**Background**

City flood and fire services need water removed quickly from underground garages and road underpasses. People shouldn't enter these places while they are flooded, and mains power is usually off. The services want a radio-controlled, tracked diesel drainage pump robot that drives into the water and sends it out through hoses. The maker, a small builder of special machinery, would build 40 a year.

**Goals**

- Pump 2 × 1,000 m³/h, with at least 8 m of head left at each outlet.
- At reduced flow, draw the water down to 200 mm.
- Admit nothing wider than 25 mm to the pumps.
- Drive and pump while standing in 0.6 m of water.
- Travel at 2 km/h or more, climb wet 30% ramps and clear a 150 mm obstacle between the tracks.
- Run for 5 hours at full flow on one filling.
- Pull itself free with a 20 kN winch.
- Let either pump be taken out from the front without dismantling the machine.

**Constraints**

- No more than 2.8 m long, 2.2 m wide and 2.0 m high, to suit garage entrances.
- No more than 3.5 t ready for work, and fit to be lifted by crane.
- The outlets take the services' lay-flat hoses with Storz DN300 couplings. Each hose may pull with 2.5 kN, and the water pressure may reach 1.5 bar.
- The electrical system is 24 V, like the services' trucks.
- The machine works outdoors in dirty water and must not cut up coated garage floors.
- A stop button on the machine, or a stop by radio, must halt travel and pumping.
- The maker has no press tools for shaped body panels.

## Design

## What the flood asks for

Each pump moves 0.278 m³/s. At 10 m of head that is 0.278 × 9.81 × 10 = 27 kW in the water, which leaves a margin over the required 8 m.

On a 30% ramp, a 3.5 t machine needs 9.9 kN against the slope and about 3.3 kN for rolling, taken as a tenth of its weight. The two hoses can pull the pump unit rearward with 5 kN.

The hardest conflict is height. The outlets must clear 150 mm when driving, yet the intakes must work in 200 mm of water.

## Getting low enough without dragging

| Choice | Alternative | Why it loses |
|---|---|---|
| Two submerged axial pumps | One large pump feeding both hoses | The same water speed needs a 424 mm bore. Its box, about 454 high, plus 150 of clearance and 75 for the cradle reaches 679 mm; the frame's underside is at 656 |
| Pump unit on a vertical lift | Fixed pumps | With the 385 mm couplings 150 clear of the ground, the highest intake holes sit at 276 mm |
| Hydraulic pump drive | Shafts or belts from the engine | The crankshaft is 668 mm above the pumps, which must move 180 mm and run at adjustable speed |
| Preloaded recoil springs in front of a grease cylinder | Springs alone | The belt would always carry the springs' 24 kN instead of about 3 kN |

The lift goes 75 mm down and 105 up. Raised, the couplings clear the ground by 204 mm, and the travel motors set the limit at 196. Lowered, the highest intake holes are at 150 mm and the couplings at 24.

Three 63/35 cylinders lift on their annuli: 3 × 21.5 cm² × 6 MPa = 39 kN. The flooded unit with hoses weighs an estimated 8 kN. Two front cylinders would not do. With only a third of that weight at the rear pipes, 1.48 m behind them, the guide bushes would see 2.7 × 1.48 / 0.1 = 40 kN. A flow divider keeps the three in step.

Two 39.2 mm rods guide the unit. With the lift down and the cylinders holding the unit level, each takes 2.5 kN of hose pull at 205 mm from its lower bush, or 87 MPa, and its M16 foot bolt about 28 kN. Hoses pulling squarely sideways, 1.51 m behind the rods, would put 5 × 1.51 / 0.85 = 8.9 kN on each by twisting alone: 309 MPa and 98 kN, over normalised C45's 305 and a class 8.8 bolt's 91. The unit needs a side guide at its rear, which isn't in the model yet.

## Moving water through 300 mm

At 1,500 rpm the specific speed, 1,500 × √0.278 / 10^0.75, is about 140, which suits an axial impeller. It is 296 mm across in a 300 mm wear ring, with four cambered blades and five guide vanes behind it.

It needs an estimated 240 N m. A 63 cm³ motor at 28 MPa and 90% gives 250. Axial thrust is 13.8 m × 9.81 × 0.0707 m² = 9.6 kN. Five spokes of 20 × 20 mm carry it at about 54 MPa each, taken as fixed at both ends over 75 mm.

The shaft runs in two 7210 angular-contact bearings and a 6210. A silicon carbide face seal in an oil chamber keeps water out and tolerates dry running.

The intakes have round holes of 23 mm, because slots of 22 × 100 mm would pass flat pieces up to 100 mm wide. Each pump's 272 holes total 0.113 m², so water enters at 2.46 m/s. If each jet narrows to 0.61 of its hole and all its speed is lost, that costs 2.46² / (2 × 9.81 × 0.61²) = 0.83 m of head, about 0.1 more than the slots would and small beside the 2 m margin. Ribs between the bands of holes support the box when rubbish blinds it.

## One engine, separate circuits

Each water pump has its own 53 cm³ piston pump, and each track has half of a gear pump, so steering takes no oil from the water pumps. The piston pumps take 104 kW; gear pump, fan and alternator add 8.5. The 129 kW diesel therefore runs at 87%. Driving at full pull as well would add 2 × 37 L/min × 22 MPa = 27 kW and overload it, so the controller slows the water pumps whenever the engine's speed, which it reads on the CAN bus, sags under load.

Hydraulics cost efficiency: about 31 kW heats the oil. The cooler is rated at 40 kW. A bulkhead and duct make the fan draw outside air through it.

The pumps' hoses stand in loops of 135 mm radius, above their 120 mm limit, and roll with the lift. Motor cases drain by separate lines.

## Tracks for ramps and coated floors

Rubber belts 350 mm wide protect the floor. A 15-tooth sprocket on 90 mm pitch has a working radius of 215 mm. Two drives at 3,000 N m pull 28 kN, against 13 kN needed on the ramp, or 18 with both hoses pulling. At 30 rpm the speed is 2.4 km/h.

In reverse, grip can put about 11 kN into each run round the idler, 22 kN together. The springs are therefore caged at 24 kN and yield when a stone jams the belt. The 35 mm recoil frees 67 mm of belt; riding over the teeth takes 75.

Crane load may fall on two of the four rings: 17 kN each on upright slings, within their 2 t rating. At 162 mm from the beam, the 100 × 80 × 6 stub sees 57 MPa. The outrigger, of the same section, sees most: 17.2 kN at 397 mm from the post gives 139 MPa, against S355's 355. Gussets take the moment past the beam's 4.5 mm web.

## Shapes that forty machines can bear

| Pieces | Material | Process and its demand |
|---|---|---|
| Deck, beams, posts | S355 | Laser-cut plate and sawn tube, welded; roller hubs are bored afterwards |
| Hood, doors | DC01, 2 mm | Laser and brake; flat facets with straight folds |
| Tanks | S235 | Folded walls, welded |
| Intakes, casings, pipes | 304 | Cut, folded or rolled, welded |
| Impellers | 304 | Investment cast for the twisted blades; bore and keyway machined |
| Wear rings | 304 | Sand cast; bore and registers machined |
| Bearing housings; pump shafts | 304; 316 | Turned |
| Roller wheels, idlers | Ductile iron | Sand cast with draft, then turned |
| Axles; sprockets | C45 | Turned; laser-cut, milled and hardened |
| Recoil springs | Spring steel | Coiled and pre-set |
| Slider pads | Acetal | Turned |

Engine, hydraulics, final drives, belts, bearings, winch and couplings are bought.

## Dry electrics and a stop that stops

Batteries, fuses and controls stand on or above the deck, whose top is at 726 mm. Key switch, stop button and the receiver's stop relay are in series. They feed the valve coils and the engine's fuel valve, and the travel brakes set when their oil is cut.

## Building it and getting back in

The frame is welded first, followed by tensioners, rollers and drives. Lift cylinders, engine, coolers, valves and tanks go on next. The hood is lowered on complete except for the left door, which must meet the air cleaner squarely. The pump unit comes up from below; belts, side plates and lifting rings finish the job.

To remove a pump, the fitter takes off the apron and front end bar, disconnects the hoses and undoes four flange bolts. The pump draws out forward.

## Where it stands against the brief

| Target | Verdict |
|---|---|
| 2 × 1,000 m³/h, 8 m head | To be tested; 10 m estimated |
| Draw down to 200 mm | To be tested; highest holes at 150, at about a fifth of full flow |
| 25 mm solids | Met, for flat pieces too: round holes of 23 mm |
| 0.6 m of water | Deck at 726 mm; sealing, also against grit, to be tested |
| 2 km/h; 30% ramp | Met by calculation: 2.4 km/h; 28 kN against 18 with both hoses pulling. Wet grip to be tested |
| 150 mm clearance | Met: 196 mm with the lift up |
| 5 h running | 157 L usable / 28 L/h = 5.6 h; consumption to be tested |
| 20 kN winch | Met on the first rope layer, where winches are rated: 4,500 lb × 4.45 N/lb = 20 kN. A full drum gives only 600 N m / 0.053 m = 11 kN, so a hard pull needs most of the rope run out |
| Pump out from the front | Met: with apron and end bar off, its box passes 5 mm under the cradle rails |
| 2.8 × 2.2 × 2.0 m | Met: 2.535 × 2.0 × 1.79 m |
| 3.5 t; crane lifting | About 3.0 t estimated, to be weighed; rings, stubs and outriggers suffice if a spreader keeps the slings upright past the hood |
| DN300 hoses, 2.5 kN, 1.5 bar | Couplings fit; guides take a straight pull, but a full sideways one only once a rear side guide is added; pressure to be tested |
| 24 V | Met: two 12 V batteries in series feed 24 V units |
| Coated floors | Rubber belts; marking to be tested |
| Stop functions | Circuit provided; to be tested |
| No press tools | Met: hood panels are flat or straight-folded sheet |

Several weak spots stay open. Lowered couplings can strike rough ground, so a lockout of travel with the lift down has still to be added. The side plates hang to 95 mm outside the belts; the buyer must say whether kerbs there matter. Leaves will collect on the intakes at 2.5 m/s: unless crews can clear them often, also a question for the buyer, the holes need more area. Engine air passes the door vent at about 27 m/s, so its pressure loss needs measuring, and the vent enlarging if that passes the engine's limit. The recoil springs reach about 1,020 MPa inside the coil at their stop and depend on proper pre-setting, which their maker must confirm.

design.py (build123d, millimetres) builds the pieces and their assembly, and ends with product, the parts list, where each made piece names the folder of its shop programs. Its other words: bodies: what moves as one, the first standing still; joins: how the copies of a body hold; joints: a tree, each at 0 in the pose drawn; stops: copies that meet at the end of a range; couples: gears, screws, belts and cables; rolls: how it runs on the floor; springs: their two ends; cables: drawn only; order: each copy with the way it comes from, and how far; show: about six seconds of the product at work; along: threaded on before the wire is fixed; yearly: how many are made in a year; spec: the ratings, loads, sizes and flows of such a product; drives: what moves each axis; tolerances: datums, sizes and fits that matter, by piece. Part 1 of 6:

FILE: design.py
"""Tracked diesel drainage robot, 2 x 1,000 m3/h. x is to its left, y to the rear, z up."""

import math
from functools import cache

from build123d import *


X, Y, Z = Vector(1, 0, 0), Vector(0, 1, 0), Vector(0, 0, 1)
CUT = Mode.SUBTRACT
CLEAR = {3: 3.4, 4: 4.5, 5: 5.5, 6: 6.6, 8: 9, 10: 11, 12: 13.5, 16: 17.5}
PITCH = {3: 0.5, 4: 0.7, 5: 0.8, 6: 1, 8: 1.25, 10: 1.5, 12: 1.75, 16: 2}
CLINCH_HOLE, RIVET_HOLE, BOLT_DEPTH = 8.7, 5.3, 30
EDGE_BREAK = 0.3  # brushed onto the cut edges that a hand meets; with edge=0 a sheet is as the laser leaves it

# Rubber tracks; a wheel is (y, z, radius)
TRACK_X, TRACK_W, LINKS = 750, 350, 57
CARCASS, CORD, LUG_H, LUG_TOP, LUG_BASE = 30, 15, 22, 42, 66
GUIDE_H, GUIDE_X, WINDOW = 35, (19, 43), (44, 32)
SPROCKET, IDLER = (953, 280, 200), (-1003, 325, 145)
ROLLER_R, ROLLER_FIRST, ROLLER_PITCH = 100, -724, 219
ROLLER_Z = LUG_H + CARCASS + ROLLER_R
LOWER_ROLLERS = [(ROLLER_FIRST + k * ROLLER_PITCH, ROLLER_Z, ROLLER_R) for k in range(7)]
HUB_D, HUB_L = 70, 150
BEAM_W, BEAM_H, BEAM_WALL, BEAM_Y = 90, 160, 4.5, (-752, 720)
BEAM_Z = ROLLER_Z + HUB_D / 2 + BEAM_H / 2
UPPER_ROLLERS = [(y, BEAM_Z + BEAM_H / 2 + HUB_D / 2, ROLLER_R) for y in (-288, 220)]
ROLLERS = LOWER_ROLLERS + UPPER_ROLLERS
# Each axle floats between two NJ 205 roller bearings, ribs outward. One bears 27 kN at rest; a kerb under one wheel puts 17 kN on it.
ROLLER_BEARING, ROLLER_SEAL, BEARING_AT, AXLE_FLOAT, GREASE_HOLE = (25, 52, 15), (35, 52, 7), 53, 0.2, 4
WHEEL_AT, WHEEL_BOSS, WHEEL_RIM, WHEEL_WEB, WHEEL_RIBS = BEARING_AT + AXLE_FLOAT + ROLLER_BEARING[2], (10, 38), (-18, 34), (17, 27), 4
IDLER_BEARING, IDLER_SEAL, IDLER_BEARING_AT = (35, 72, 23), (45, 72, 8), 24  # 4207 and its lip seal
IDLER_RIM_W, IDLER_WEB, IDLER_HUB_D, IDLER_HUB_L, IDLER_GRIP = 34, 16, 100, 110, 22
FORK_AT, FORK_T, FORK_H, FORK_BACK = 60, 15, 90, -827
# The grease ram moves the caged springs and the idler as one. A new belt takes 6 of its way forward, and is set to about 3 kN.
TENSION, RECOIL = (-45, 55), 35
# The slider runs on acetal pads, with 2 of play a side in the beam's raw bore; they leave the beam's seam free.
SLIDER, SLIDER_Y, WEAR_PAD, WEAR_PAD_STEM, WEAR_PAD_Y, WEAR_PAD_RISE = (70, 140, 5), (FORK_BACK + FORK_T, -380), (48, 3.5), 20, (-675, -415), 32
# Two springs of 89 N/mm a side are caged at 24 kN, over the 22.5 kN that the belt's grip puts on the idler in reverse, and give 30 kN at the stop.
# The whole recoil frees 67 of belt; it takes 75 to ride over the sprocket's teeth.
# Their wire is oil-tempered silicon-chromium steel, FDSiCr to EN 10270-2
# At the stop they see 730 MPa, 1,020 inside the coil, so must be wound long and pressed down to their free length
SPRING_D, SPRING_WIRE, SPRING_FITTED, SPRING_FREE, SPRING_COILS, SPRING_RISE = 72.5, 14.5, 490, 625, 26, (37, -37)
SEAT_T, CAGE_T, SPRING_GUIDE, SHOULDER_D, SHOULDER_THREAD = 10, 15, (40, SPRING_FITTED - RECOIL), 20, 22
SPRING_Y = SLIDER_Y[1] + SEAT_T
RAM_Y, RAM_OUT, ADJUSTER_BOLT = SPRING_Y + SPRING_FITTED + CAGE_T, 115, 440
BEAM_HOLES = [(ADJUSTER_BOLT, SHOULDER_D + 0.5, X, BEAM_W), (ADJUSTER_BOLT - 50, 24, X, BEAM_W)]  # the last lets a grease gun in
TEETH, SPROCKET_T, TOOTH_H = 15, 25, 24
DRIVE_PILOT, DRIVE_PCD, DRUM_D, DRUM_PCD, DRIVE_BOLTS, DRIVE_RATIO = 190, 240, 215, 250, 9, 45
DRIVE_PLATE_T, DRIVE_PLATE_R, DRIVE_FLANGE_AT = 20, 160, -60
# Two ribs run from the outrigger past the motor, above and below it, and make a channel of the drive plate.
RIB_T, RIB_L, RIB_DEPTH, RIB_R, RIB_ROOTS = 12, 370, (95, 30), 146, {1: 44, -1: 16}

# Side plates and lifting rings
GUARD_X, GUARD_T, GUARD_Z, GUARD_LIP = 930, 4, (99, 443), 22
GUARD_ENDS = [(-968, 321, 118), (-797, 108, 5), (964, 271, 168)]
GUARD_HOLES = [(-970, 321, 106), (SPROCKET[0], SPROCKET[1], 224)]
RING_Y, RING_Z, RING_BASE, RING_BASE_T = (-637, 637), 326, (106, 172), 10
RING_BOLTS = [(x, z) for x in (-32, 32) for z in (-66, 66)]
RING_PAD_T = 20

# Frame
ARM, ARM_Z, POST_Y = (100, 80, 6), 302, (-560, 520)
POST, RAIL_X, RAIL, RAIL_Y = (100, 100, 6), 510, (100, 60, 5), (-690, 1180)
CROSS, CROSS_Y = (60, 60, 6), (-660, -20, 540, 819, 1150)
DECK_UNDER, DECK_T = 716, 10
DECK = DECK_UNDER + DECK_T
DECK_EDGE = [(470, -1120), (580, -1010), (580, -915), (635, -915), (842, 140), (842, 850), (655, 1180), (240, 1180), (240, 1335)]
DECK_WINDOWS = [(-400, 400, -1080, -925), (-190, 190, -600, -80), (-200, 200, 40, 480)]
HOSE_HOLE, WINCH_ARM_X = (370, 740, 90), (65, -185)
STUB_Z = 298
# Gussets carry the moments of stubs and outriggers past the track beam's thin web into its lower flange.
GUSSET_T, GUSSET_L, GUSSET_DROP, GUSSET_TOE = 10, 100, 66, 15

# Hood: corners of the inside of the skin, on the left
SKIN, SEAM, SIDE, SILL, KNEE, ROOF, BACK = 2, 0.05, 595, 604, 738, 1677, 1215
NOSE_SILL, NOSE_KNEE = Vector(485, -1165, SILL), Vector(485, -1165, KNEE)
NOSE_TOP, BROW = Vector(433, -1074, 1349), Vector(435, -987, 1463)
CORNER_SILL, CORNER_KNEE, CORNER_TOP_Z = Vector(SIDE, -1038, SILL), Vector(SIDE, -1038, KNEE), 1309
ROOF_FRONT, ROOF_REAR, BACK_TOP = Vector(SIDE, 12, ROOF), Vector(SIDE, 915, ROOF), Vector(SIDE, BACK, 1417)
POD_X, POD_Y, POD_TOP, LEDGE_X, LEDGE = 868, (140, 855), 1428, 655, 1630
POD_FRONT, POD_BROW_Y, POD_BROW_Z = Vector(657, -955, SILL), -820, 1249
POD_BACK, LEDGE_Y, BAND_LAP = Vector(666, 1212, 1386), (12, 900), 25
BACK_CUT = [(468, SILL), (400, 678), (253, 678), (253, 860), (152, 953)]
BACK_LAMP, BACK_LAMP_SIZE = (440, 1300), 100
BACK_GRILLE = [(497, 796), (497, 1211), (340, 1211), (340, 1352)], [(285, 796), (285, 872), (165, 985)]
BACK_OPENING = [(463, 829), (463, 1174), (298, 1174), (298, 1313)], [(338, 829), (338, 889), (202, 1028)]
BACK_SCREWS = [(0, 1335)] + [(s * x, z) for s in (1, -1) for x, z in ((322, 1335), (481, 1193), (481, 1000), (481, 812), (305, 812), (165, 1007))]
BACK_BARS, SLAT, SLAT_PITCH = (100, 305), (3, 25), 39.5
SLAT_ROWS = {"top": (range(1, 4), (-305, 305)), "middle": (range(4, 8), (-470, 470)), "side": (range(8, 10), (290, 470)), "low": (range(10, 13), (331, 470))}
GRILLE, GRILLE_Z = [(391, 0), (311, 458)], 818
GRILLE_OPENING, TROUGHS, TROUGH_W, TROUGH_DEPTH = [(342, 50), (284, 404)], (66, 270), 122, 24
GRILLE_SCREWS = [(s * x, v) for s in (1, -1) for x, v in ((262, 18), (190, 438))]
BADGE_D, BADGE_V, BADGE_T, BADGE_EDGE = 132, 230, 26, 6
MESH_T, MESH_HOLE, MESH_PITCH = 1.5, 14, 18
SCOOP_FRONT, SCOOP_CREST, SCOOP_REAR, SCOOP_FLANGE, SCOOP_SCREWS = (237, 134), (164, 75), (319, 925, 20), 30, (230, 570, 895)
COWL_X, COWL_TIP, COWL_FOOT = 478, 1223, 1152
LAMP_X, LAMP_UP, LAMP_D = (319, 106, -106, -319), 32, 108
BEACON, BEACON_LEAD, CABLE_HOLE = (-420, 1160), (1150, 1610), 12
AERIAL = (0, 480)  # low, in the middle of the roof
GAUGE_Y, GAUGE_Z, GAUGE_SLOT, GAUGE_BOLTS, GAUGE_PAD_T = 711, 1271, (50, 180), 127, 10
FRAME_TUBE, HOOP_Y, FOOT, FOOT_BOLT, SHELF = (40, 40, 2), (40, 880), (90, 60, 10), 25, (110, 60, 4)

# Doors, in the plane of their wall: along it from the crease, and up
DOOR_GAP, DOOR_LIP, DOOR_OPENS = 3, 16, 110
DOOR = [(-989, 827), (-84, 827), (-84, 1329), (-900, 1176)]
DOOR_HINGE_Z, DOOR_LATCH = (922, 1226), (-889, 1009)
VENT_AT, VENT, VENT_HOLE, VENT_PITCH = (-275, 1102), (175, 264), 10, 14.5
VENT_SCREWS = [(u, v) for u in (-74, 74) for v in (-118, 0, 118)]
# Door, foam seal and air cleaner have the same mouth, which leaves all of the vent's holes open.
VENT_WINDOW, INTAKE_SEAL, INTAKE_MOUTH, INTAKE_GAP, INTAKE_NOTCH = (VENT_AT[0], VENT_AT[1] - 55), (158, 150, 20), (128, 116, 6), 15, (20, 10, 3)
SMALL_DOOR_AT, SMALL_DOOR, SMALL_HINGE_V, LATCH_IN = (208, 822), (326, 300), 90, 52
HINGE, HINGE_AXIS = (68, 80), 6
HINGE_RIVETS = [(22, v) for v in (-27, 0, 27)]
PANEL_HOLE, LATCH_FLATS = 22.5, 20.2  # the standard cut-outs of 22 mm switches and quarter-turn latches
KEEPER, CAM_T, CAM_PLAY = (20, 20, 2), 4, 0.8
HATCH_CREST, HATCH_EAVE = Vector(690, 0, ROOF), Vector(838, 0, 1492)
HATCH_TOP_Y, HATCH_EAVE_Y, HATCH_HINGE_Y, HATCH_LATCH = (180, 765), (262, 736), (290, 660), (489, 48)
HATCH_OPENING = (300, 700, 92, 270)  # along, and up the shoulder from its lower edge
STOP_BUTTON, KEY_SWITCH = (130, 1060), (210, 1105)

# Pump unit
PUMP_X, PUMP_Z, PIPE_BORE, PIPE_T = 200, 292, 300, 3
APRON_Y, APRON_T, END_Y, END_T, PLATE_W, PLATE_Z = -1030, 6, 1114, 8, 740, (120, 538)
BOX, BOX_T, BOX_FRAME_T, SPIDER_Y, SPIDER_T, FLANGE_T = 330, 3, 10, -550, 20, 15
SPOKES, SPOKE_W, GASKET_T, GASKET_GAP, BOX_WINDOW = 5, 20, 2, 1.6, (250, 240, 20)
BOX_SCREWS = [(u, v) for u in (-143, 0, 143) for v in (-138, 0, 138) if u or v]
CRADLE_SCREWS = [(x, z) for x in (-338, -138, 138, 338) for z in (482, 520)]
FLANGE_BOLTS = [(u, v) for u in (-135, 135) for v in (-135, 135)]
CRADLE_Z, CRADLE_RAIL, CRADLE_X, END_BAR_T = (462, 532), (50, 70, 5), 238, 12
# The front end bar comes off with the apron, so that a pump draws out forward with its unions on.
LUG_W, LUG_T, LUG_BOLTS = 120, 10, [(-45, 0), (45, 0)]
COUPLING_D, COUPLING_L, COUPLING_PCD = 385, 84, 346
FITTING_X, FITTING_Y, ELBOW_Y, ELBOW_H, TEST_PORT = 128, -985, -925, 38, (-935, 85)
DRAIN_PIPE, DRAIN_PIPE_Y, CLAMP_Y, CLAMP, CLAMP_SCREWS, HANGER_T = (585, 590), (-450, 420), (-135, 290), (30, 42, 30), [(0, -13), (0, 13)], 10
# The strainer's holes are round, since slots would pass wide flat pieces. They lie in bands of four rows; the pitches are of holes and of bands.
CASING_END, STRAINER_HOLE, STRAINER_PITCH, STRAINER_FIRST, STRAINER_BANDS = -250, 23, (26, 112), 62, 4
# A rib between each two bands of holes bears the pump's full suction when rubbish blinds the strainer.
STRAINER_RIB_T, STRAINER_RIB_DEPTH, STRAINER_RIB_LEG, STRAINER_RIB_TIP, STRAINER_RIB_CORNER = 5, 25, 200, 8, 8
STRAINER_RIB_Y = [SPIDER_Y - STRAINER_FIRST - (band + 0.5) * STRAINER_PITCH[1] for band in range(STRAINER_BANDS - 1)]
# Inside each pump, along its axis from the motor's face
HOUSING_D, HOUSING_L, COVER_T, SPIGOT_D, HOUSING_PCD = 150, 150, 10, 90, 116
MOTOR_PILOT, MOTOR_PCD, MOTOR_SHAFT = 100, 125, 30  # ISO 3019-2 100 B4
# The locknut clamps the two 7210 back to back. All three bearings are packed with lithium grease.
PUMP_BEARING, PUMP_BEARINGS_AT, PUMP_SEAL, PUMP_SEAL_AT, LOCKNUT, THREAD_RELIEF = (50, 90, 20), (27, 47, 82), (45, 62, 8), 106, (70, 13, 1.5), (47.6, 4)
# The face seal runs in 0.08 L of white oil under a cushion of air, so the pump may run dry. The upper plug fills the chamber; the lower drains it, and shows any water.
FACE_SEAL_D, FACE_SEAL_AT, CHAMBER_D, CHAMBER_Z, OIL_PLUG = (40, 58), (122, 156, 170), 84, (118, 138), 12
# The wear ring is bored true, and sits in a register of the spider and one of the casing flange.
WEAR_RING_D, WEAR_RING_L, EAR, REGISTER, REGISTER_PLAY, RING_GROOVE = 324, 100, (34, 12), (320, 3), 0.2, (4.2, 2.3)
IMPELLER_AT, IMPELLER_L, IMPELLER_BORE, IMPELLER_HUB, IMPELLER_D = 186, 90, 35, 146, 296
# The blades' pitch grows from 237 to 445. At 1,500 rpm and 1,000 m3/h they take 240 N m and put 13.8 m into the water, of which 10 m reach the hose.
BLADES, BLADE_ARC, BLADE_RISE, BLADE_CAMBER, BLADE_T, IMPELLER_KEY = 4, 76, 72, 22, 8, (10, 8, 63)
# The hub's keyway is 10 D10 to DIN 6885, so that stainless slides over stainless; a go and no-go slot gauge checks it.
HUB_KEYWAY, HUB_KEYWAY_DEPTH = IMPELLER_KEY[0] + 0.07, 3.3
CONE_AT, CONE_L, CONE_TIP, CONE_BEND, CONE_T = 284, 130, 20, 6, 2
VANES, VANE_T, VANE_Z, VANE_NOSE, VANE_TURN = 5, 4, (48, 120), 55, 45
# Lift
# Lowered, the couplings stay 24 above the ground, which is more than the lugs can sink.
LIFT, CYLINDER, CYLINDER_D, CYLINDER_Z, ROD_D = (-75, 105), (487, -754), 76, (425, 820), 35
# Cylinders and guide rods can shift in their holes: they are tightened last, where the pinned unit puts them.
SHIFT, CLEVIS_W, CLEVIS_PLAY = 4, 44, 2
PAD, PAD_T, PAD_BOLTS = 128, 15, [(u, v) for u in (-46, 46) for v in (-46, 46)]
REAR_CYLINDER_Y = 725  # between the pipes, it carries their water and the hoses
YOKE_T, YOKE_TOP, CLEVIS_Z, CLEVIS_HOLE, GUIDE_THREAD, GUIDE_PLAY = 20, 600, 262, 16.5, 36, 0.8
LOOP_R, LOOP_RISE = 135, 115  # the pumps' compact spiral hoses are 1,000 long and 28 outside, and may bend to a radius of 120
DIVIDER_AT, DIVIDER_H, DIVIDER_BOLTS = (300, -510), 100, [(x, y) for x in (-35, 35) for y in (-95, 95)]
# The guides let the unit lean 0.33 degrees; the flow divider's 2% make 0.21.
GUIDE, GUIDE_D, GUIDE_L, GUIDE_TUBE, GUIDE_TUBE_Z, GUIDE_BAR_T, BUSH = (425, -300), 40, 340, 70, (662, 802), 20, (50, 40)

# Under the hood
CRANK_Z, FAN_Z, ENGINE_Y, BELL_Y, BELT_Y, PULLEYS = 960, 1190, (-60, 660), -180, 690, (75, 65, 30)
ALTERNATOR, SPLINE = (215, 120), (14, 27, 31.2)  # SAE C spline, 14 teeth of 12/24 pitch
BELL_PCD, BELL_PILOT, FLYWHEEL_PCD = 428.6, 409.6, 333.4  # SAE 3 housing, 11.5 inch flywheel
MOUNT_X, MOUNT_Y, MOUNT_H, MOUNT_BOLTS, ENGINE_FOOT_T = 290, (-20, 540), 60, 62, 16
RADIATOR_Y, RADIATOR_BOLTS = 890, [(x, y) for x in (-385, 385) for y in (-30, 30)]
COOLER_AT, COOLER_BOLTS = (70, 1075), [(x, y) for x in (-350, 350) for y in (-25, 25)]
RADIATOR, COOLER, COOLER_PORT_X, COOLER_PORT_Z, DUCT_BOLTS = (340, 55, 800), (315, 45, 640), 425, (1070, 1336), [(-268, 988), (388, 988)]  # half width, half depth, height
# A bulkhead in the rear hoop parts the cold air from the engine bay, and a duct makes the fan draw through the oil cooler.
BULKHEAD_GAP, BULKHEAD_SEAL, BULKHEAD_BOLTS = 12, (40, 15), [(x, z) for x in (-360, 360) for z in (830, 1200, 1480)]
POWER_WAY, SIGNAL_WAY, BULKHEAD_HOLE, BULKHEAD_WAY_D = (-425, 1030), (-440, 1230), 64, 54  # the cooler's hoses are 38 in the bore and 50 outside
VALVE_Y, VALVE_BOLTS, VALVE_PORTS, VALVE_H = -835, [(x, y) for x in (-285, 285) for y in (-35, 35)], (-225, -135, -45, 45, 135, 225), 150
EXHAUST, TAILPIPE_D, TAILPIPE_T, TAILPIPE_BEND, TAILPIPE_RISE, TAILPIPE_END = (-180, -717), 70, 3, (105, 58), (1464, 1578), 180
SILENCER_Y, SILENCER_Z, SILENCER_D = -510, 1320, 220
STAND_T, STAND_FLANGE, STAND_L, TALL_STAND, LOW_STAND = 4, 70, 400, 470, 290
STAND_BOLTS = [(40, y) for y in (-105, 105)]
TALL_STAND_AT, LOW_STAND_AT, STAND_RIB_Y = (-265, SILENCER_Y), (545, -250), 190
LEG, LEG_Y, LEG_PLATE_T, LEG_BOLTS = (50, 50, 4), (-100, 100), 8, [(x, y) for x in (-48, 48) for y in (-100, 100)]
SHIELD, SHIELD_T = (135, -330, 300, 210), 1  # half width, from, to, height
TANK, TANK_AT, TANK_T, TANK_BASE_T, TANK_LID_T = (346, 700, 690), (653, 460), 3, 4, 6
TANK_BOLTS = [(-215, -240), (-215, 240), (125, -366), (125, 366)]
OIL_PORTS_AT, FUEL_PORTS_AT, PORT_D, PORT_PCD, SUCTION = ((72, -80), (-93, 280)), ((72, -180), (72, 240)), 60, 84, (-90, 139, 63.5)  # the fillers come first, under the hatches
FILTER_AT, FILTER_PORT, FILTER_PCD = (72, 140), 130, 170
CLEAN_OUT_AT, CLEAN_OUT, CLEAN_OUT_T = (0, -245), (260, 130), 4
CLEAN_OUT_SCREWS = [(u, v) for u in (-144, -72, 0, 72, 144) for v in (-79, 0, 79) if v or abs(u) > 100]
HEADER_AT, HEADER_FEET, FILLER_AT, FILLER_FEET = (0, -35), [(u, v) for u in (-65, 25) for v in (-73, 73)], (62, 95), [(-36, 0), (36, 0)]
DRAIN_Z, DRAIN_BOSS = 24, (36, 12)
BATTERY, BATTERY_AT, TRAY_T, TRAY_H = (173, 260, 225), (555, 1050), 5, 15
STRAP, STRAP_HOLES = (40, 3, 195), [(-112, -45), (112, -45)]
CONTROL_BOX, BOARD, BOARD_HOLES, BOARD_Z = (170, 220, 80), (110, 160), [(x, y) for x in (-50, 50) for y in (-75, 75)], 16
BOARD_T, PLUG_X, PLUGS = 1.6, -45, {use: 60 - 20 * k for k, use in enumerate(("supply", "key", "stop", "receiver", "engine", "relays", "valves"))}
FUSE_BOX, FUSE_FEET = (-590, -570), [(0, -80), (0, 80)]
WINCH, WINCH_BOLTS = (1272, 822), [(x, y) for x in (-140, 20) for y in (-38, 38)]


# ---------------------------------------------------------------- features and places

def at(origin, z_dir=Z, x_dir=None):
    return Plane(origin=origin, x_dir=x_dir, z_dir=z_dir).location


def across(v):
    """The same point or direction on the other side of the robot."""
    return Vector(-Vector(v).X, Vector(v).Y, Vector(v).Z)


def twin(place, flip="X"):
    """The place on the other side, for a piece that is symmetric along its own axis `flip`."""
    p = Plane(place)
    return at(across(p.origin), across(p.z_dir) * (-1 if flip == "Z" else 1), across(p.x_dir) * (-1 if flip == "X" else 1))


def both(places, flip="X"):
    return [*places, *(twin(p, flip) for p in places)]


def ring_of(pcd, count, start=0):
    return [(pcd / 2 * math.cos(a), pcd / 2 * math.sin(a)) for a in (math.radians(start + 360 * k / count) for k in range(count))]


def symmetric(half):
    return [*half, *((-u, v) for u, v in reversed(half))]


def spots(place, points, z=0, under=False):
    """Places for screws or nuts in a pattern of holes; under turns them over."""
    return [place * Pos(u, v, z) * Rot(180 * under, 0, 0) for u, v in points]


def block(x0, x1, y0, y1, z0, z1, r=0, axis=Axis.Z, mode=Mode.ADD):
    solid = Solid.make_box(x1 - x0, y1 - y0, z1 - z0, Plane((x0, y0, z0)))
    add(solid.fillet(r, solid.edges().filter_by(axis)) if r else solid, mode=mode)


def rod(a, b, d, mode=Mode.ADD):
    way = Vector(b) - Vector(a)
    add(Solid.make_cylinder(d / 2, way.length, Plane(origin=a, z_dir=way)), mode=mode)


def bosses(points, d, z0, z1, place=Location(), mode=Mode.ADD):
    add([place * Solid.make_cylinder(d / 2, z1 - z0, Plane((u, v, z0))) for u, v in points], mode=mode)


def holes(points, d, z0, z1, place=Location()):
    bosses(points, d, z0, z1, place, CUT)


def polygon(points, r=0):
    face = Face(Wire.make_polygon([Vector(*p) for p in points]))
    return face.fillet_2d(r, face.vertices()) if r else face


def oblong(w, h, r=0, centre=(0, 0)):
    return polygon([(centre[0] + a * w / 2, centre[1] + b * h / 2) for a, b in ((-1, -1), (1, -1), (1, 1), (-1, 1))], r)


def disc(d, centre=(0, 0)):
    return Face(Wire.make_circle(d / 2, Plane((*centre, 0))))


def prism(face, z0, z1, place=Location(), mode=Mode.ADD):
    faces = face if isinstance(face, list) else [face]
    add([place * Solid.extrude(Pos(0, 0, z0) * f, Z * (z1 - z0)) for f in faces], mode=mode)


def openings(faces, z0, z1, place, edge, both_sides=False):
    """Cuts through the sheet between z0 and z1, and breaks the rims on its outer face z1, or on both."""
    def mouth(face, z, way):
        wide = Face(face.outer_wire().offset_2d(2 * edge, Kind.INTERSECTION))
        solid = Solid.extrude(Pos(0, 0, z - 2 * edge * way) * wide, Z * 4 * edge * way)
        return solid.chamfer(3 * edge, None, solid.edges().group_by(Axis((0, 0, 0), Z * way))[0])

    cuts = [Solid.extrude(Pos(0, 0, z0 - 2 * EDGE_BREAK) * f, Z * (z1 - z0 + 4 * EDGE_BREAK)) for f in faces]
    if edge:
        cuts = [cut + [mouth(f, *side) for side in ((z1, 1), (z0, -1))[:1 + both_sides]] for cut, f in zip(cuts, faces)]
    add([place * cut for cut in cuts], mode=CUT)


def hexagon(flats):
    return polygon(ring_of(flats / math.cos(math.pi / 6), 6))


def section(profile):
    """A half section in the XZ plane from (radius, z); a third number is a chamfer at that corner or, if negative, a fillet."""
    points, rounds = [], []
    for k, (r, z, *edge) in enumerate(profile):
        here = Vector(r, 0, z)
        if edge and edge[0] > 0:
            points += [here + (Vector(n[0], 0, n[1]) - here).normalized() * edge[0] for n in (profile[k - 1], profile[(k + 1) % len(profile)])]
        else:
            points.append(here)
            rounds += [(here, -e) for e in edge]
    face = Face(Wire.make_polygon(points))
    for here, r in rounds:
        face = face.fillet_2d(r, [face.vertices().sort_by_distance(here)[0]])
    return face


def lathe(profile, place=Location(), mode=Mode.ADD):
    add(place * Solid.revolve(section(profile), 360, Axis.Z), mode=mode)


def wrap(wheels, grow=0):
    """The taut loop round wheels (u, v, radius), given anticlockwise."""
    touch = []
    for (u0, v0, r0), (u1, v1, r1) in zip(wheels, wheels[1:] + wheels[:1]):
        touch.append(math.atan2(v1 - v0, u1 - u0) - math.acos((r0 - r1) / math.hypot(u1 - u0, v1 - v0)))
    on = lambda w, a: Vector(w[0] + (w[2] + grow) * math.cos(a), w[1] + (w[2] + grow) * math.sin(a))
    edges = []
    for k, wheel in enumerate(wheels):
        turn = (touch[k] - touch[k - 1]) % math.tau
        edges.append(Edge.make_three_point_arc(*(on(wheel, touch[k - 1] + f * turn) for f in (0, 0.5, 1))))
        edges.append(Edge.make_line(on(wheel, touch[k]), on(wheels[(k + 1) % len(wheels)], touch[k])))
    return Wire(edges)


def clipped(corners, point, inward):
    """What lies of a convex facet on the inward side of a point."""
    kept = []
    for a, b in zip(corners, corners[1:] + corners[:1]):
        da, db = (a - point).dot(inward), (b - point).dot(inward)
        if da >= 0:
            kept.append(a)
        if da * db < 0:
            kept.append(a + (b - a) * (da / (da - db)))
    return [p for k, p in enumerate(kept) if (p - kept[k - 1]).length > 1e-5]


def inward(corners, a, b):
    way, middle = (b - a).normalized(), sum(corners, Vector()) / len(corners) - a
    return (middle - way * middle.dot(way)).normalized()


def inset(corners, gap, folds=()):
    """A convex facet with its free edges set back."""
    corners = [Vector(*p) for p in corners]
    kept = corners
    for a, b in zip(corners, corners[1:] + corners[:1]):
        way = inward(corners, a, b)
        if gap and not any(all(abs((p - a).dot(way)) < 1e-4 and (p - a).cross(b - a).length < 1e-2 for p in fold) for fold in folds):
            kept = clipped(kept, a + way * gap, way)
    return kept


def folded(facets, out, t=SKIN, r=None, gap=0, edge=0):
    """Sheet over convex facets, on the side `out` of the first, where edge breaks its outline. Each further facet starts with the two ends of its fold."""
    facets, r = [[Vector(*p) for p in f] for f in facets], r or t
    first = polygon(facets[0]).normal_at()
    normals, flats, bends = [first if first.dot(Vector(out)) > 0 else -first], [inset(f, gap, [g[:2] for g in facets[1:]]) for f in facets], []
    for k, (a, b, *_) in list(enumerate(facets))[1:]:
        in_plane = [i for i in range(k) if all(abs((p - facets[i][0]).dot(normals[i])) < 1e-4 for p in (a, b))]
        parent = min(in_plane, key=lambda i: round(polygon(facets[i]).distance_to((a + b) / 2), 3))
        coming, going = -inward(facets[parent], a, b), inward(facets[k], a, b)
        angle, pivot = coming.get_angle(going), coming.cross(going).normalized()
        normals.append(normals[parent].rotate(Axis((0, 0, 0), pivot), angle))
        radius = -r if going.dot(normals[parent]) < 0 else r + t
        back = abs(radius) * math.tan(math.radians(angle / 2))
        flats[parent], flats[k] = clipped(flats[parent], a - coming * back, -coming), clipped(flats[k], a + going * back, going)
        bends.append((parent, k, a - coming * back, a + going * back, coming, going, pivot, angle, radius))
    solids = [Solid.extrude(polygon(f), n * t) for f, n in zip(flats, normals)]
    for i, n in enumerate(normals if edge else ()):
        folds = [(o, way) for parent, k, start, end, coming, going, *_ in bends for j, o, way in ((parent, start, coming), (k, end, going)) if j == i]
        rim = solids[i].edges().group_by(lambda e: round((e @ 0.5 - flats[i][0]).dot(n), 2))[-1]
        free = [e for e in rim if all(abs((e @ 0.5 - o).dot(way)) > 1e-3 for o, way in folds)]
        solids[i] = solids[i].chamfer(edge, None, free) if free else solids[i]
    for parent, k, start, end, coming, going, pivot, angle, radius in bends:
        spans = [[(p - o).dot(pivot) for p in flats[i] if abs((p - o).dot(way)) < 1e-4] for i, o, way in ((parent, start, coming), (k, end, going))]
        p, q, n = start + pivot * max(map(min, spans)), start + pivot * min(map(max, spans)), normals[parent]
        solids.append(Solid.revolve(polygon([p, q, q + n * t, p + n * t]), angle, Axis(start + n * radius, pivot)))
    return solids[0].fuse(*solids[1:], tol=1e-5).clean() if bends else solids[0]


def honeycomb(field, d, pitch, keep_off=()):
    """Hexagonal holes, d across flats, in staggered rows within a convex field, clear of the circles (u, v, d) in keep_off."""
    corners, rise = inset(field, d / 2), round(pitch * math.sqrt(3) / 2, 1)
    low, high, reach = min(p.Y for p in corners), max(p.Y for p in corners), int(max(p.X for p in corners) / pitch) + 1
    sides = [(a, inward(corners, a, b)) for a, b in zip(corners, corners[1:] + corners[:1])]
    grid = [((i + j % 2 / 2) * pitch, low + j * rise) for j in range(int((high - low) / rise) + 1) for i in range(-reach, reach + 1)]
    kept = [p for p in grid if all((Vector(p) - a).dot(w) > -1e-6 for a, w in sides) and all(math.dist(p, c[:2]) > (c[2] + d) / 2 for c in keep_off)]
    return [polygon([(u + a, v + b) for a, b in ring_of(d / math.cos(math.pi / 6), 6, 30)]) for u, v in kept]


def plate(outline, t, drilled=(), windows=(), edge=0):
    """A flat piece, centred on its thickness. drilled: (points, diameter) pairs. edge breaks outline and windows on both faces."""
    with BuildPart() as part:
        face = Face(outline.outer_wire(), [*(disc(d, p).outer_wire() for points, d in drilled for p in points), *(w.outer_wire() for w in windows)])
        extrude(Pos(0, 0, -t / 2) * face, amount=t, dir=Z)
        if edge:
            chamfer([e for side in part.faces().filter_by(Plane.XY) for e in side.edges() if not e.is_closed], edge)
    return part.part


def box_tube(size, length):
    """Rectangular hollow section (w, h, wall) along z, centred."""
    w, h, wall = size
    with BuildPart() as part:
        with BuildSketch(Plane.XY.offset(-length / 2)):
            RectangleRounded(w, h, 2 * wall)
            RectangleRounded(w - 2 * wall, h - 2 * wall, wall, mode=CUT)
        extrude(amount=length)
    return part.part


def turned(profile):
    with BuildPart() as part:
        revolve(section(profile), Axis.Z)
    return part.part


def sleeve(bore, d, length, edge=0):
    e = (edge,) if edge else ()
    return turned([(bore / 2, 0, *e), (d / 2, 0, *e), (d / 2, length, *e), (bore / 2, length, *e)])


def tapped_hole(d, z, depth, way=1):
    """The half section of a blind thread that enters at z, with the tap drill's deeper hole and point, from the mouth in."""
    core = (d - PITCH[d]) / 2
    return [(d / 2, z), (d / 2, z + way * depth), (core, z + way * depth), (core, z + way * (depth + 3 * PITCH[d])), (0, z + way * (depth + 3 * PITCH[d] + 0.36 * core))]


# ---------------------------------------------------------------- standard parts

HEX = {5: (8, 3.5, 4.7), 6: (10, 4, 5.2), 8: (13, 5.3, 6.8), 10: (16, 6.4, 8.4), 12: (18, 7.5, 10.8), 16: (24, 10, 14.8)}


def shank(d, length):
    lathe([(0, 0), (0, -length), (d / 2, -length, min(0.6, 0.12 * d)), (d / 2, 0)])


@cache
def hex_bolt(d, length):
    with BuildPart() as part:
        prism(hexagon(HEX[d][0]), 0, HEX[d][1])
        shank(d, length)
    return part.part


@cache
def cap_screw(d, length):
    head = {3: 5.5, 4: 7, 5: 8.5, 6: 10, 8: 13, 10: 16, 12: 18}[d]
    with BuildPart() as part:
        lathe([(0, 0), (head / 2, 0), (head / 2, d, d / 10), (0, d)])
        shank(d, length)
        prism(hexagon(0.8 * d), 0.45 * d, d, mode=CUT)
    return part.part


@cache
def button_screw(d, length):
    r, h = 0.875 * d, 0.55 * d
    with BuildPart() as part:
        lathe([(0, 0), (r, 0), (r, 0.15 * h), (0.9 * r, 0.42 * h), (0.68 * r, 0.76 * h), (0.42 * r, h), (0, h)])
        shank(d, length)
        prism(hexagon(0.6 * d), 0.4 * h, h, mode=CUT)
    return part.part


SCREWS = {  # standard, diameter, length
    "Drive bolt": ("ISO4762", 12, 40), "Sprocket bolt": ("ISO4017", 12, 45), "Ring bolt": ("ISO4017", 12, 30),
    "Flange bolt": ("ISO4017", 12, 130), "Coupling bolt": ("ISO4017", 10, 25), "Lug bolt": ("ISO4017", 10, 20), "Intake screw": ("ISO4762", 10, 20),
    "Clevis bolt": ("ISO4017", 16, 65), "Mount bolt": ("ISO4017", 10, 16), "Engine bolt": ("ISO4017", 12, 35), "Flywheel bolt": ("ISO4762", 10, 30),
    "Bell bolt": ("ISO4762", 10, 35), "Cooler bolt": ("ISO4017", 10, 16), "Valve bolt": ("ISO4017", 10, 20), "Stand bolt": ("ISO4017", 10, 16),
    "Canister bolt": ("ISO4017", 8, 12), "Silencer bolt": ("ISO4017", 8, 20), "Filter bolt": ("ISO4017", 8, 20), "Tank bolt": ("ISO4017", 10, 16), "Port bolt": ("ISO4762", 6, 12),
    "Box bolt": ("ISO4762", 6, 12), "Winch bolt": ("ISO4017", 10, 25), "Hood bolt": ("ISO4017", 10, 20), "Lamp bolt": ("ISO4017", 8, 12),
    "Motor screw": ("ISO4762", 10, 30), "Housing screw": ("ISO4762", 10, 45), "Board screw": ("ISO4762", 3, 8), "Lid screw": ("ISO4762", 4, 16),
    "Beacon screw": ("ISO4762", 6, 50), "Apron screw": ("ISO7380", 10, 16), "End plate screw": ("ISO7380", 10, 20), "Cover screw": ("ISO7380", 6, 12),
    "Vent screw": ("ISO7380", 5, 10), "Strap bolt": ("ISO4017", 8, 12), "Bulkhead bolt": ("ISO4017", 8, 12), "Clamp screw": ("ISO4762", 6, 40),
}


def screw(name):
    standard, d, length = SCREWS[name]
    return {"ISO4017": hex_bolt, "ISO4762": cap_screw, "ISO7380": button_screw}[standard](d, length)


@cache
def nut(d, flats=None, height=None):
    with BuildPart() as part:
        prism(hexagon(flats or HEX[d][0]), 0, height or HEX[d][2])
        holes([(0, 0)], d, 0, height or HEX[d][2])
    return part.part


@cache
def washer_bolt(d, length, washer, t):
    """A hexagon bolt with a captive washer; z = 0 is the washer's underside."""
    with BuildPart() as part:
        bosses([(0, 0)], washer, 0, t)
        prism(hexagon(HEX[d][0]), t, t + HEX[d][1])
        shank(d, length - t)
    return part.part


@cache
def clinch_nut():
    return turned([(3, -0.9), (CLINCH_HOLE / 2, -0.9), (CLINCH_HOLE / 2, 0), (5.5, 0), (5.5, 4), (3, 4)])


@cache
def rivet(grip=4):
    head = [(4.35, 0), (2.8, 2.4), (0, 3)]
    return turned([*((r, -grip - z) for r, z in reversed(head)), (2.5, -grip), (2.5, 0), *head])


def inner_ring(size):
    bore, d, w = size
    return sleeve(bore, bore + 0.32 * (d - bore), w, 0.6)


def outer_ring(size):
    """With the balls and cage."""
    bore, d, w = size
    race, land = (bore + 0.32 * (d - bore)) / 2 + 0.03, d / 2 - 0.16 * (d - bore)
    return turned([(race, 0.3), (land, 0.3), (land, 0), (d / 2, 0, 0.6), (d / 2, w, 0.6), (land, w), (land, w - 0.3), (race, w - 0.3)])


def o_ring(bore, cord):
    with BuildPart() as part:
        Torus((bore + cord) / 2, cord / 2)
    return part.part


def grommet(hole, bore, wall):
    """Its flange lies on z = 0, its lip behind the wall."""
    r = hole / 2
    return turned([(bore / 2, -wall - 2), (r, -wall - 2), (r + 0.8, -wall), (r, -wall), (r, 0), (r + 3, 0), (r + 3, 2.5, 1), (bore / 2, 2.5)])


def lip_seal(size):
    bore, d, w = size
    return turned([(bore / 2, 1), (bore / 2 + 2, 1), (bore / 2 + 2, w - 2), (d / 2 - 2, w - 2), (d / 2 - 2, 0), (d / 2, 0, 0.5), (d / 2, w, 0.5), (bore / 2, w)])


# ---------------------------------------------------------------- hood

def wall_plane(a, b, out):
    """The outer face of the skin through a, with u toward b; out is roughly its normal."""
    u = (Vector(b) - Vector(a)).normalized()
    return Plane(origin=a, x_dir=u, z_dir=(Vector(out) - u * Vector(out).dot(u))).offset(SKIN).location


def sloped(low, high):
    """The outer face of the skin that rises from low to high, with u along x."""
    low, high = Vector(0, low.Y, low.Z), Vector(0, high.Y, high.Z)
    u = X if high.Y > low.Y else -X
    return Plane(origin=low, x_dir=u, z_dir=u.cross(high - low)).offset(SKIN).location


def between(a, b, y=None, z=None):
    return a + (b - a) * ((y - a.Y) / (b.Y - a.Y) if z is None else (z - a.Z) / (b.Z - a.Z))


def up(p, z):
    return Vector(p.X, p.Y, z)


CORNER_NORMAL = (CORNER_KNEE - NOSE_KNEE).cross(NOSE_TOP - NOSE_KNEE)
CORNER_TOP = Vector(SIDE, CORNER_KNEE.Y - CORNER_NORMAL.Z / CORNER_NORMAL.Y * (CORNER_TOP_Z - KNEE), CORNER_TOP_Z)
POD_CREASE = [Vector(POD_X, y, POD_TOP) for y in POD_Y]
POD_BROW = up(between(POD_FRONT, POD_CREASE[0], y=POD_BROW_Y), POD_BROW_Z)
POD_LEDGE = [Vector(LEDGE_X, y, LEDGE) for y in LEDGE_Y]
POD_RIM = [POD_FRONT, up(POD_FRONT, KNEE), POD_BROW, *POD_LEDGE, POD_BACK, up(POD_BACK, SILL)]
ON_GRILLE = sloped(between(NOSE_KNEE, NOSE_TOP, z=GRILLE_Z), NOSE_TOP)
ON_BONNET, ON_BACK_SLOPE = sloped(BROW, ROOF_FRONT), sloped(BACK_TOP, ROOF_REAR)
ON_BACK = at((0, BACK + SKIN, 0), Y, -X)
ON_FRONT_WALL = wall_plane(up(POD_CREASE[0], 0), up(POD_CREASE[0] * 2 - POD_FRONT, 0), X)
ON_MID_WALL = wall_plane((POD_X, 0, 0), (POD_X, 1, 0), X)
ON_REAR_WALL = wall_plane(up(POD_CREASE[1], 0), up(POD_BACK, 0), X)
ON_SHOULDER = wall_plane((POD_X, 0, POD_TOP), (POD_X, 1, POD_TOP), (LEDGE - POD_TOP, 0, POD_X - LEDGE_X))
ON_HATCH = wall_plane(HATCH_EAVE, HATCH_EAVE + Y, Y.cross(HATCH_CREST - HATCH_EAVE))
ON_SMALL_DOOR, ON_VENT_WINDOW = ON_REAR_WALL * Pos(*SMALL_DOOR_AT), ON_FRONT_WALL * Pos(*VENT_WINDOW, -SKIN)
DOOR_HINGES = [ON_FRONT_WALL * Pos(DOOR[1][0] - DOOR_GAP / 2, z) for z in DOOR_HINGE_Z]
SMALL_HINGES = [ON_SMALL_DOOR * Pos((DOOR_GAP - SMALL_DOOR[0]) / 2, v) * Rot(0, 0, 180) for v in (-SMALL_HINGE_V, SMALL_HINGE_V)]
HATCH_HINGES = [at((SIDE + SKIN + DOOR_GAP / 2, y, ROOF + SKIN), Z, -X) for y in HATCH_HINGE_Y]
LEAF_RIVETS = [(-u, v) for u, v in HINGE_RIVETS]
DOOR_SLANT = math.degrees(math.atan2(DOOR[3][0] - DOOR[0][0], DOOR[3][1] - DOOR[0][1]))
LATCHES = [ON_FRONT_WALL * Pos(*DOOR_LATCH) * Rot(0, 0, 180 - DOOR_SLANT), ON_SMALL_DOOR * Pos(SMALL_DOOR[0] / 2 - LATCH_IN, 0)]
HATCH_LATCH_AT = ON_HATCH * Pos(*HATCH_LATCH) * Rot(0, 0, -90)
DOOR_GRIP = SKIN + KEEPER[0] + CAM_PLAY
HATCH_GRIP = round(CAM_PLAY - (HATCH_LATCH_AT.inverse() * ON_SHOULDER * Pos(0, HATCH_OPENING[2], -SKIN)).position.Z, 1)
scoop_side = lambda v: SCOOP_FRONT[0] + (SCOOP_REAR[0] - SCOOP_FRONT[0]) * (v - SCOOP_FRONT[1]) / (SCOOP_REAR[1] - SCOOP_FRONT[1])
SCOOP_HOLES = [(s * (scoop_side(v) + 19), v) for s in (1, -1) for v in SCOOP_SCREWS]
LAMP_HOLES, LAMP_LEADS = [(x, LAMP_UP) for x in LAMP_X], [(x, LAMP_UP + 62) for x in LAMP_X]
BEACON_BOLTS = ring_of(66, 3, 90)


def strips(edge, other):
    """The facets between two lines of corners, each folded from the one before."""
    return [[edge[k], other[k], other[k + 1], edge[k + 1]] for k in range(len(edge) - 1)]


def handed(part, side):
    with BuildPart() as piece:
        add(part if side > 0 else part.mirror(Plane.YZ))
    return piece.part


def make_nose(edge=EDGE_BREAK):
    side = [NOSE_SILL, NOSE_KNEE, NOSE_TOP]
    with BuildPart() as part:
        add(folded(strips(side, [across(p) for p in side]), -Y, gap=SEAM, edge=edge))
        prism(polygon(symmetric([(350, 44), (290, 410)]), 12), -5, 1, ON_GRILLE, CUT)
        holes(GRILLE_SCREWS, CLINCH_HOLE, -5, 1, ON_GRILLE)
    return part.part


def make_bonnet(edge=EDGE_BREAK):
    side = [NOSE_TOP, BROW, ROOF_FRONT]
    with BuildPart() as part:
        add(folded(strips(side, [across(p) for p in side]), -Y, gap=SEAM, edge=edge))
        prism(polygon(symmetric([(scoop_side(v) - 15, v) for v in (SCOOP_CREST[0], SCOOP_REAR[1] - 40)]), 20), -5, 1, ON_BONNET, CUT)
        holes(SCOOP_HOLES, CLINCH_HOLE, -5, 1, ON_BONNET)
        holes(LAMP_HOLES, CLEAR[8], -5, 1, ON_BONNET)
        holes(LAMP_LEADS, CABLE_HOLE, -5, 1, ON_BONNET)
    return part.part


def nose_corner(side, edge):
    facets = [*strips([NOSE_SILL, NOSE_KNEE, NOSE_TOP], [CORNER_SILL, CORNER_KNEE, CORNER_TOP]), [NOSE_TOP, CORNER_TOP, BROW]]
    return handed(folded(facets, X, gap=SEAM, edge=edge), side)


def make_left_nose_corner(edge=EDGE_BREAK):
    return nose_corner(1, edge)


def make_right_nose_corner(edge=EDGE_BREAK):
    return nose_corner(-1, edge)


ON_CHEEK = Plane(origin=BROW, x_dir=ROOF_FRONT - BROW, z_dir=(CORNER_TOP - BROW).cross(ROOF_FRONT - BROW))


def make_cheek(edge=EDGE_BREAK):
    return plate(polygon(inset([ON_CHEEK.to_local_coords(p) for p in (BROW, CORNER_TOP, ROOF_FRONT)], SEAM)), SKIN, edge=edge)


def make_front_band(edge=EDGE_BREAK):
    lap = [(p.Y + du, p.Z + dv) for p, du, dv in zip(POD_RIM, (BAND_LAP, BAND_LAP, BAND_LAP, 0), (0, 0, -BAND_LAP, -1.5 * BAND_LAP))]
    return plate(polygon([*((p.Y, p.Z) for p in (ROOF_FRONT, CORNER_TOP, CORNER_KNEE, CORNER_SILL)), *lap]), SKIN, edge=edge)


def make_rear_band(edge=EDGE_BREAK):
    lap = [(p.Y + du, p.Z + dv) for p, du, dv in zip(POD_RIM[3:], (0, -10, -BAND_LAP, -BAND_LAP), (-1.5 * BAND_LAP, -1.5 * BAND_LAP, -BAND_LAP, 0))]
    outline = [*lap, *((p.Y, p.Z) for p in (up(BACK_TOP, SILL), BACK_TOP, ROOF_REAR, ROOF_FRONT))]
    return plate(polygon([(max(y, ROOF_FRONT.Y + 2 * SEAM), z) for y, z in outline]), SKIN, edge=edge)


def back_outline(outer, arch, grow=0):
    return polygon([*symmetric([(x + grow, z + grow * (1 if k else -1)) for k, (x, z) in enumerate(outer)]), *symmetric([(x - grow, z - grow) for x, z in arch])[::-1]])


def make_roof(edge=EDGE_BREAK):
    side = [ROOF_FRONT, ROOF_REAR, BACK_TOP, up(BACK_TOP, SILL)]
    with BuildPart() as part:
        add(folded(strips(side, [across(p) for p in side]), Z, gap=SEAM, edge=edge))
        openings([polygon(symmetric(BACK_CUT))], -SKIN, 0, ON_BACK, edge, both_sides=True)
        prism(back_outline(*BACK_OPENING, grow=8), -5, 1, ON_BACK, CUT)
        openings([oblong(BACK_LAMP_SIZE + 8, BACK_LAMP_SIZE + 4, 14, (s * BACK_LAMP[0], BACK_LAMP[1])) for s in (1, -1)], -SKIN, 0, ON_BACK, edge)
        prism(oblong(2 * COWL_X - 60, 240, 20, (0, 235)), -5, 1, ON_BACK_SLOPE, CUT)
        holes(BACK_SCREWS, CLINCH_HOLE, -5, 1, ON_BACK)
        holes([AERIAL], 16.5, ROOF - 1, ROOF + 5)
        for hinge in both(HATCH_HINGES, "Y"):
            holes(HINGE_RIVETS, RIVET_HOLE, -5, 1, hinge)
    return part.part


def pod_rim(side, edge):
    return handed(folded(strips(POD_RIM, [Vector(SIDE + SKIN, p.Y, p.Z) for p in POD_RIM]), -Y, gap=SEAM, edge=edge), side)


def make_left_rim(edge=EDGE_BREAK):
    return pod_rim(1, edge)


def make_right_rim(edge=EDGE_BREAK):
    return pod_rim(-1, edge)


def flank(side, edge):
    (front, rear), low = POD_CREASE, lambda p: up(p, SILL)
    facets = [[front, low(front), low(rear), rear], [front, low(front), *POD_RIM[:3]], [rear, low(rear), low(POD_BACK), POD_BACK]]
    with BuildPart() as part:
        add(folded(facets, X, gap=SEAM, edge=edge))
        openings([polygon(DOOR, 2)], -SKIN, 0, ON_FRONT_WALL, edge, both_sides=True)
        openings([oblong(*SMALL_DOOR, 2)], -SKIN, 0, ON_SMALL_DOOR, edge, both_sides=True)
        for hinge in DOOR_HINGES + SMALL_HINGES:
            holes(HINGE_RIVETS, RIVET_HOLE, -5, 1, hinge)
        if side > 0:
            openings([oblong(*GAUGE_SLOT, 12, (GAUGE_Y, GAUGE_Z))], -SKIN, 0, ON_MID_WALL, edge)
        else:
            holes([STOP_BUTTON, KEY_SWITCH], PANEL_HOLE, -5, 1, ON_REAR_WALL)
    return handed(part.part, side)


def make_left_flank(edge=EDGE_BREAK):
    return flank(1, edge)


def make_right_flank(edge=EDGE_BREAK):
    return flank(-1, edge)


def shoulder(side, edge):
    y0, y1, v0, v1 = HATCH_OPENING
    facets = [[*POD_CREASE, *POD_LEDGE[::-1]], [POD_CREASE[0], POD_LEDGE[0], POD_BROW], [POD_CREASE[1], POD_LEDGE[1], POD_BACK]]
    with BuildPart() as part:
        add(folded(facets, X, gap=SEAM, edge=edge))
        openings([oblong(y1 - y0, v1 - v0, 15, ((y0 + y1) / 2, (v0 + v1) / 2))], -SKIN, 0, ON_SHOULDER, edge, both_sides=True)
    return handed(part.part, side)


def make_left_shoulder(edge=EDGE_BREAK):
    return shoulder(1, edge)


def make_right_shoulder(edge=EDGE_BREAK):
    return shoulder(-1, edge)


ON_SCOOP = Plane(origin=(0, *SCOOP_CREST), x_dir=X, z_dir=X.cross(Vector(0, *SCOOP_REAR[1:]) - Vector(0, *SCOOP_CREST)))

def make_scoop(edge=EDGE_BREAK):
    corner = lambda v, h, s=1, out=0: Vector(s * (scoop_side(v) + out), v, h)
    height = lambda v: between(Vector(0, *SCOOP_CREST), Vector(0, *SCOOP_REAR[1:]), y=v).Z
    v0, v1, v2 = SCOOP_FRONT[1], SCOOP_CREST[0], SCOOP_REAR[1]
    facets = [[corner(v, height(v), s) for v, s in ((v1, 1), (v2, 1), (v2, -1), (v1, -1))]]
    for s in (1, -1):
        facets.append([corner(v1 + 4, height(v1 + 4), s), corner(v2, height(v2), s), corner(v2, 0, s), corner(v0 + 3, 0, s)])
    for s in (1, -1):
        facets.append([corner(v1, 0, s), corner(v2, 0, s), corner(v2, 0, s, SCOOP_FLANGE), corner(v1, 0, s, SCOOP_FLANGE)])
    facets.append([corner(v1, height(v1), 1, -4), corner(v1, height(v1), -1, -4), corner(v0, 0.5, -1, -1), corner(v0, 0.5, 1, -1)])
    top = ON_BONNET * ON_SCOOP.location
    pipe = Plane(top).to_local_coords(Plane(top).intersect(Axis((*EXHAUST, 0), Z)))
    with BuildPart() as part:
        add(folded(facets, Z, edge=edge))
        holes(SCOOP_HOLES, CLEAR[6], -1, 5)
        openings([disc(TAILPIPE_D + 16, (pipe.X, pipe.Y)), *honeycomb(symmetric([(210, 200), (255, 640)]), 24, 32)], 0, SKIN, ON_SCOOP.location, edge)
    return part.part


COWL_HEEL = between(ROOF_REAR, BACK_TOP, y=COWL_FOOT) + Z * 2.7
COWL_EDGE = [Vector(COWL_X, ROOF_REAR.Y + 3.15, ROOF), Vector(COWL_X, COWL_TIP, ROOF), Vector(COWL_X, COWL_HEEL.Y, COWL_HEEL.Z)]


def make_cowl(edge=EDGE_BREAK):
    with BuildPart() as part:
        add(folded(strips(COWL_EDGE, [across(p) for p in COWL_EDGE]), Z, edge=edge))
        holes(BEACON_BOLTS, CLINCH_HOLE, -1, 5, Pos(*BEACON, ROOF))
        face = at((0, COWL_HEEL.Y, COWL_HEEL.Z), (-X).cross(COWL_EDGE[1] - COWL_EDGE[2]), -X)
        openings(honeycomb(symmetric([(435, 42), (435, 172)]), 12, 18), 0, SKIN, face, edge)
    return part.part


def make_left_cowl_side(edge=EDGE_BREAK):
    return plate(polygon([(p.Y, p.Z) for p in COWL_EDGE]), SKIN, edge=edge)


def make_right_cowl_side(edge=EDGE_BREAK):
    return plate(polygon([(p.Y, p.Z) for p in COWL_EDGE]), SKIN, [([BEACON_LEAD], CABLE_HOLE)], edge=edge)


def width_at(side, v):
    (x0, v0), (x1, v1) = side
    return x0 + (x1 - x0) * (v - v0) / (v1 - v0)


def make_grille_mesh(edge=EDGE_BREAK):
    """Two troughs are folded into it, above and below the badge."""
    d, w = TROUGH_DEPTH, TROUGH_W
    profile = [(0, 0), *((v + dv, z) for v in TROUGHS for dv, z in ((0, 0), (d, -d), (w - d, -d), (w, 0))), (GRILLE[1][1], 0)]
    bands = list(zip(profile, profile[1:]))
    half = lambda v, sunk: width_at(GRILLE_OPENING, v) - 1 if sunk else width_at(GRILLE, v)
    facets = [[(s * half(v, a[1] or b[1]), v, z) for (v, z), s in ((a, 1), (a, -1), (b, -1), (b, 1))] for a, b in bands]
    with BuildPart() as part:
        add(folded(facets, Z, MESH_T, edge=edge))
        holes(GRILLE_SCREWS, CLEAR[6], -1, MESH_T + 1)
        for a, b in bands[1:-1]:
            length, x, badge = math.dist(a, b), half(b[0], True) - 4, [(0, BADGE_V - a[0], BADGE_D - 20)] * (not a[1] and not b[1])
            margin = 6 + (length - 12 - MESH_HOLE) % round(MESH_PITCH * math.sqrt(3) / 2, 1) / 2
            field = honeycomb(symmetric([(x, margin), (x, length - 6)]), MESH_HOLE, MESH_PITCH, badge)
            openings(field, 0, MESH_T, at((0, *a), X.cross(Vector(0, *b) - Vector(0, *a)), X), edge)
    return part.part


def make_grille_cheek():
    """It closes the end of a trough."""
    return plate(oblong(TROUGH_W - 4, TROUGH_DEPTH + MESH_T), SKIN)


def cheek_place(v):
    along = Vector(*GRILLE_OPENING[1]) - Vector(*GRILLE_OPENING[0])
    return ON_GRILLE * at((width_at(GRILLE_OPENING, v) + SKIN / 2 + 0.5, v, (MESH_T - TROUGH_DEPTH) / 2), along.cross(Z), along)


def make_grille_frame(edge=EDGE_BREAK):
    return plate(polygon(symmetric(GRILLE), 3), SKIN, [(GRILLE_SCREWS, CLEAR[6])], [polygon(symmetric(GRILLE_OPENING), 3)], edge)


def make_badge():
    return turned([(0, 0), (BADGE_D / 2, 0, 1), (BADGE_D / 2, BADGE_T, -BADGE_EDGE), (0, BADGE_T)])


def make_rear_grille(edge=EDGE_BREAK):
    with BuildPart() as part:
        with BuildSketch(Plane.XY.offset(-SKIN / 2)):
            add(back_outline(*BACK_GRILLE))
            add(back_outline(*BACK_OPENING), mode=CUT)
            with Locations(*((s * x, z) for s in (1, -1) for x, z in zip(BACK_BARS, (1170, 1045)))):
                Rectangle(14, 300)
        extrude(amount=SKIN)
        if edge:
            chamfer(part.edges().group_by(Axis.Z)[-1], edge)
        holes(BACK_SCREWS, CLEAR[6], -SKIN, SKIN)
    return part.part


def slat(kind):
    x0, x1 = SLAT_ROWS[kind][1]
    with BuildPart() as part:
        with BuildSketch(Plane.XY.offset((x0 - x1) / 2)):
            Rectangle(*SLAT)
        extrude(amount=x1 - x0)
    return part.part


def make_top_slat():
    return slat("top")


def make_middle_slat():
    return slat("middle")


def make_side_slat():
    return slat("side")


def make_low_slat():
    return slat("low")


def slat_places(kind):
    rows, (x0, x1) = SLAT_ROWS[kind]
    places = [at(((x0 + x1) / 2, BACK + SKIN - SLAT[1] / 2, BACK_OPENING[0][-1][1] - k * SLAT_PITCH), X, Z) for k in rows]
    return both(places, "Z") if x0 > 0 else places


def make_hoop_post():
    return box_tube(FRAME_TUBE, ROOF - FRAME_TUBE[0] - DECK - FOOT[2])


def make_hoop_bar():
    return box_tube(FRAME_TUBE, 2 * SIDE)
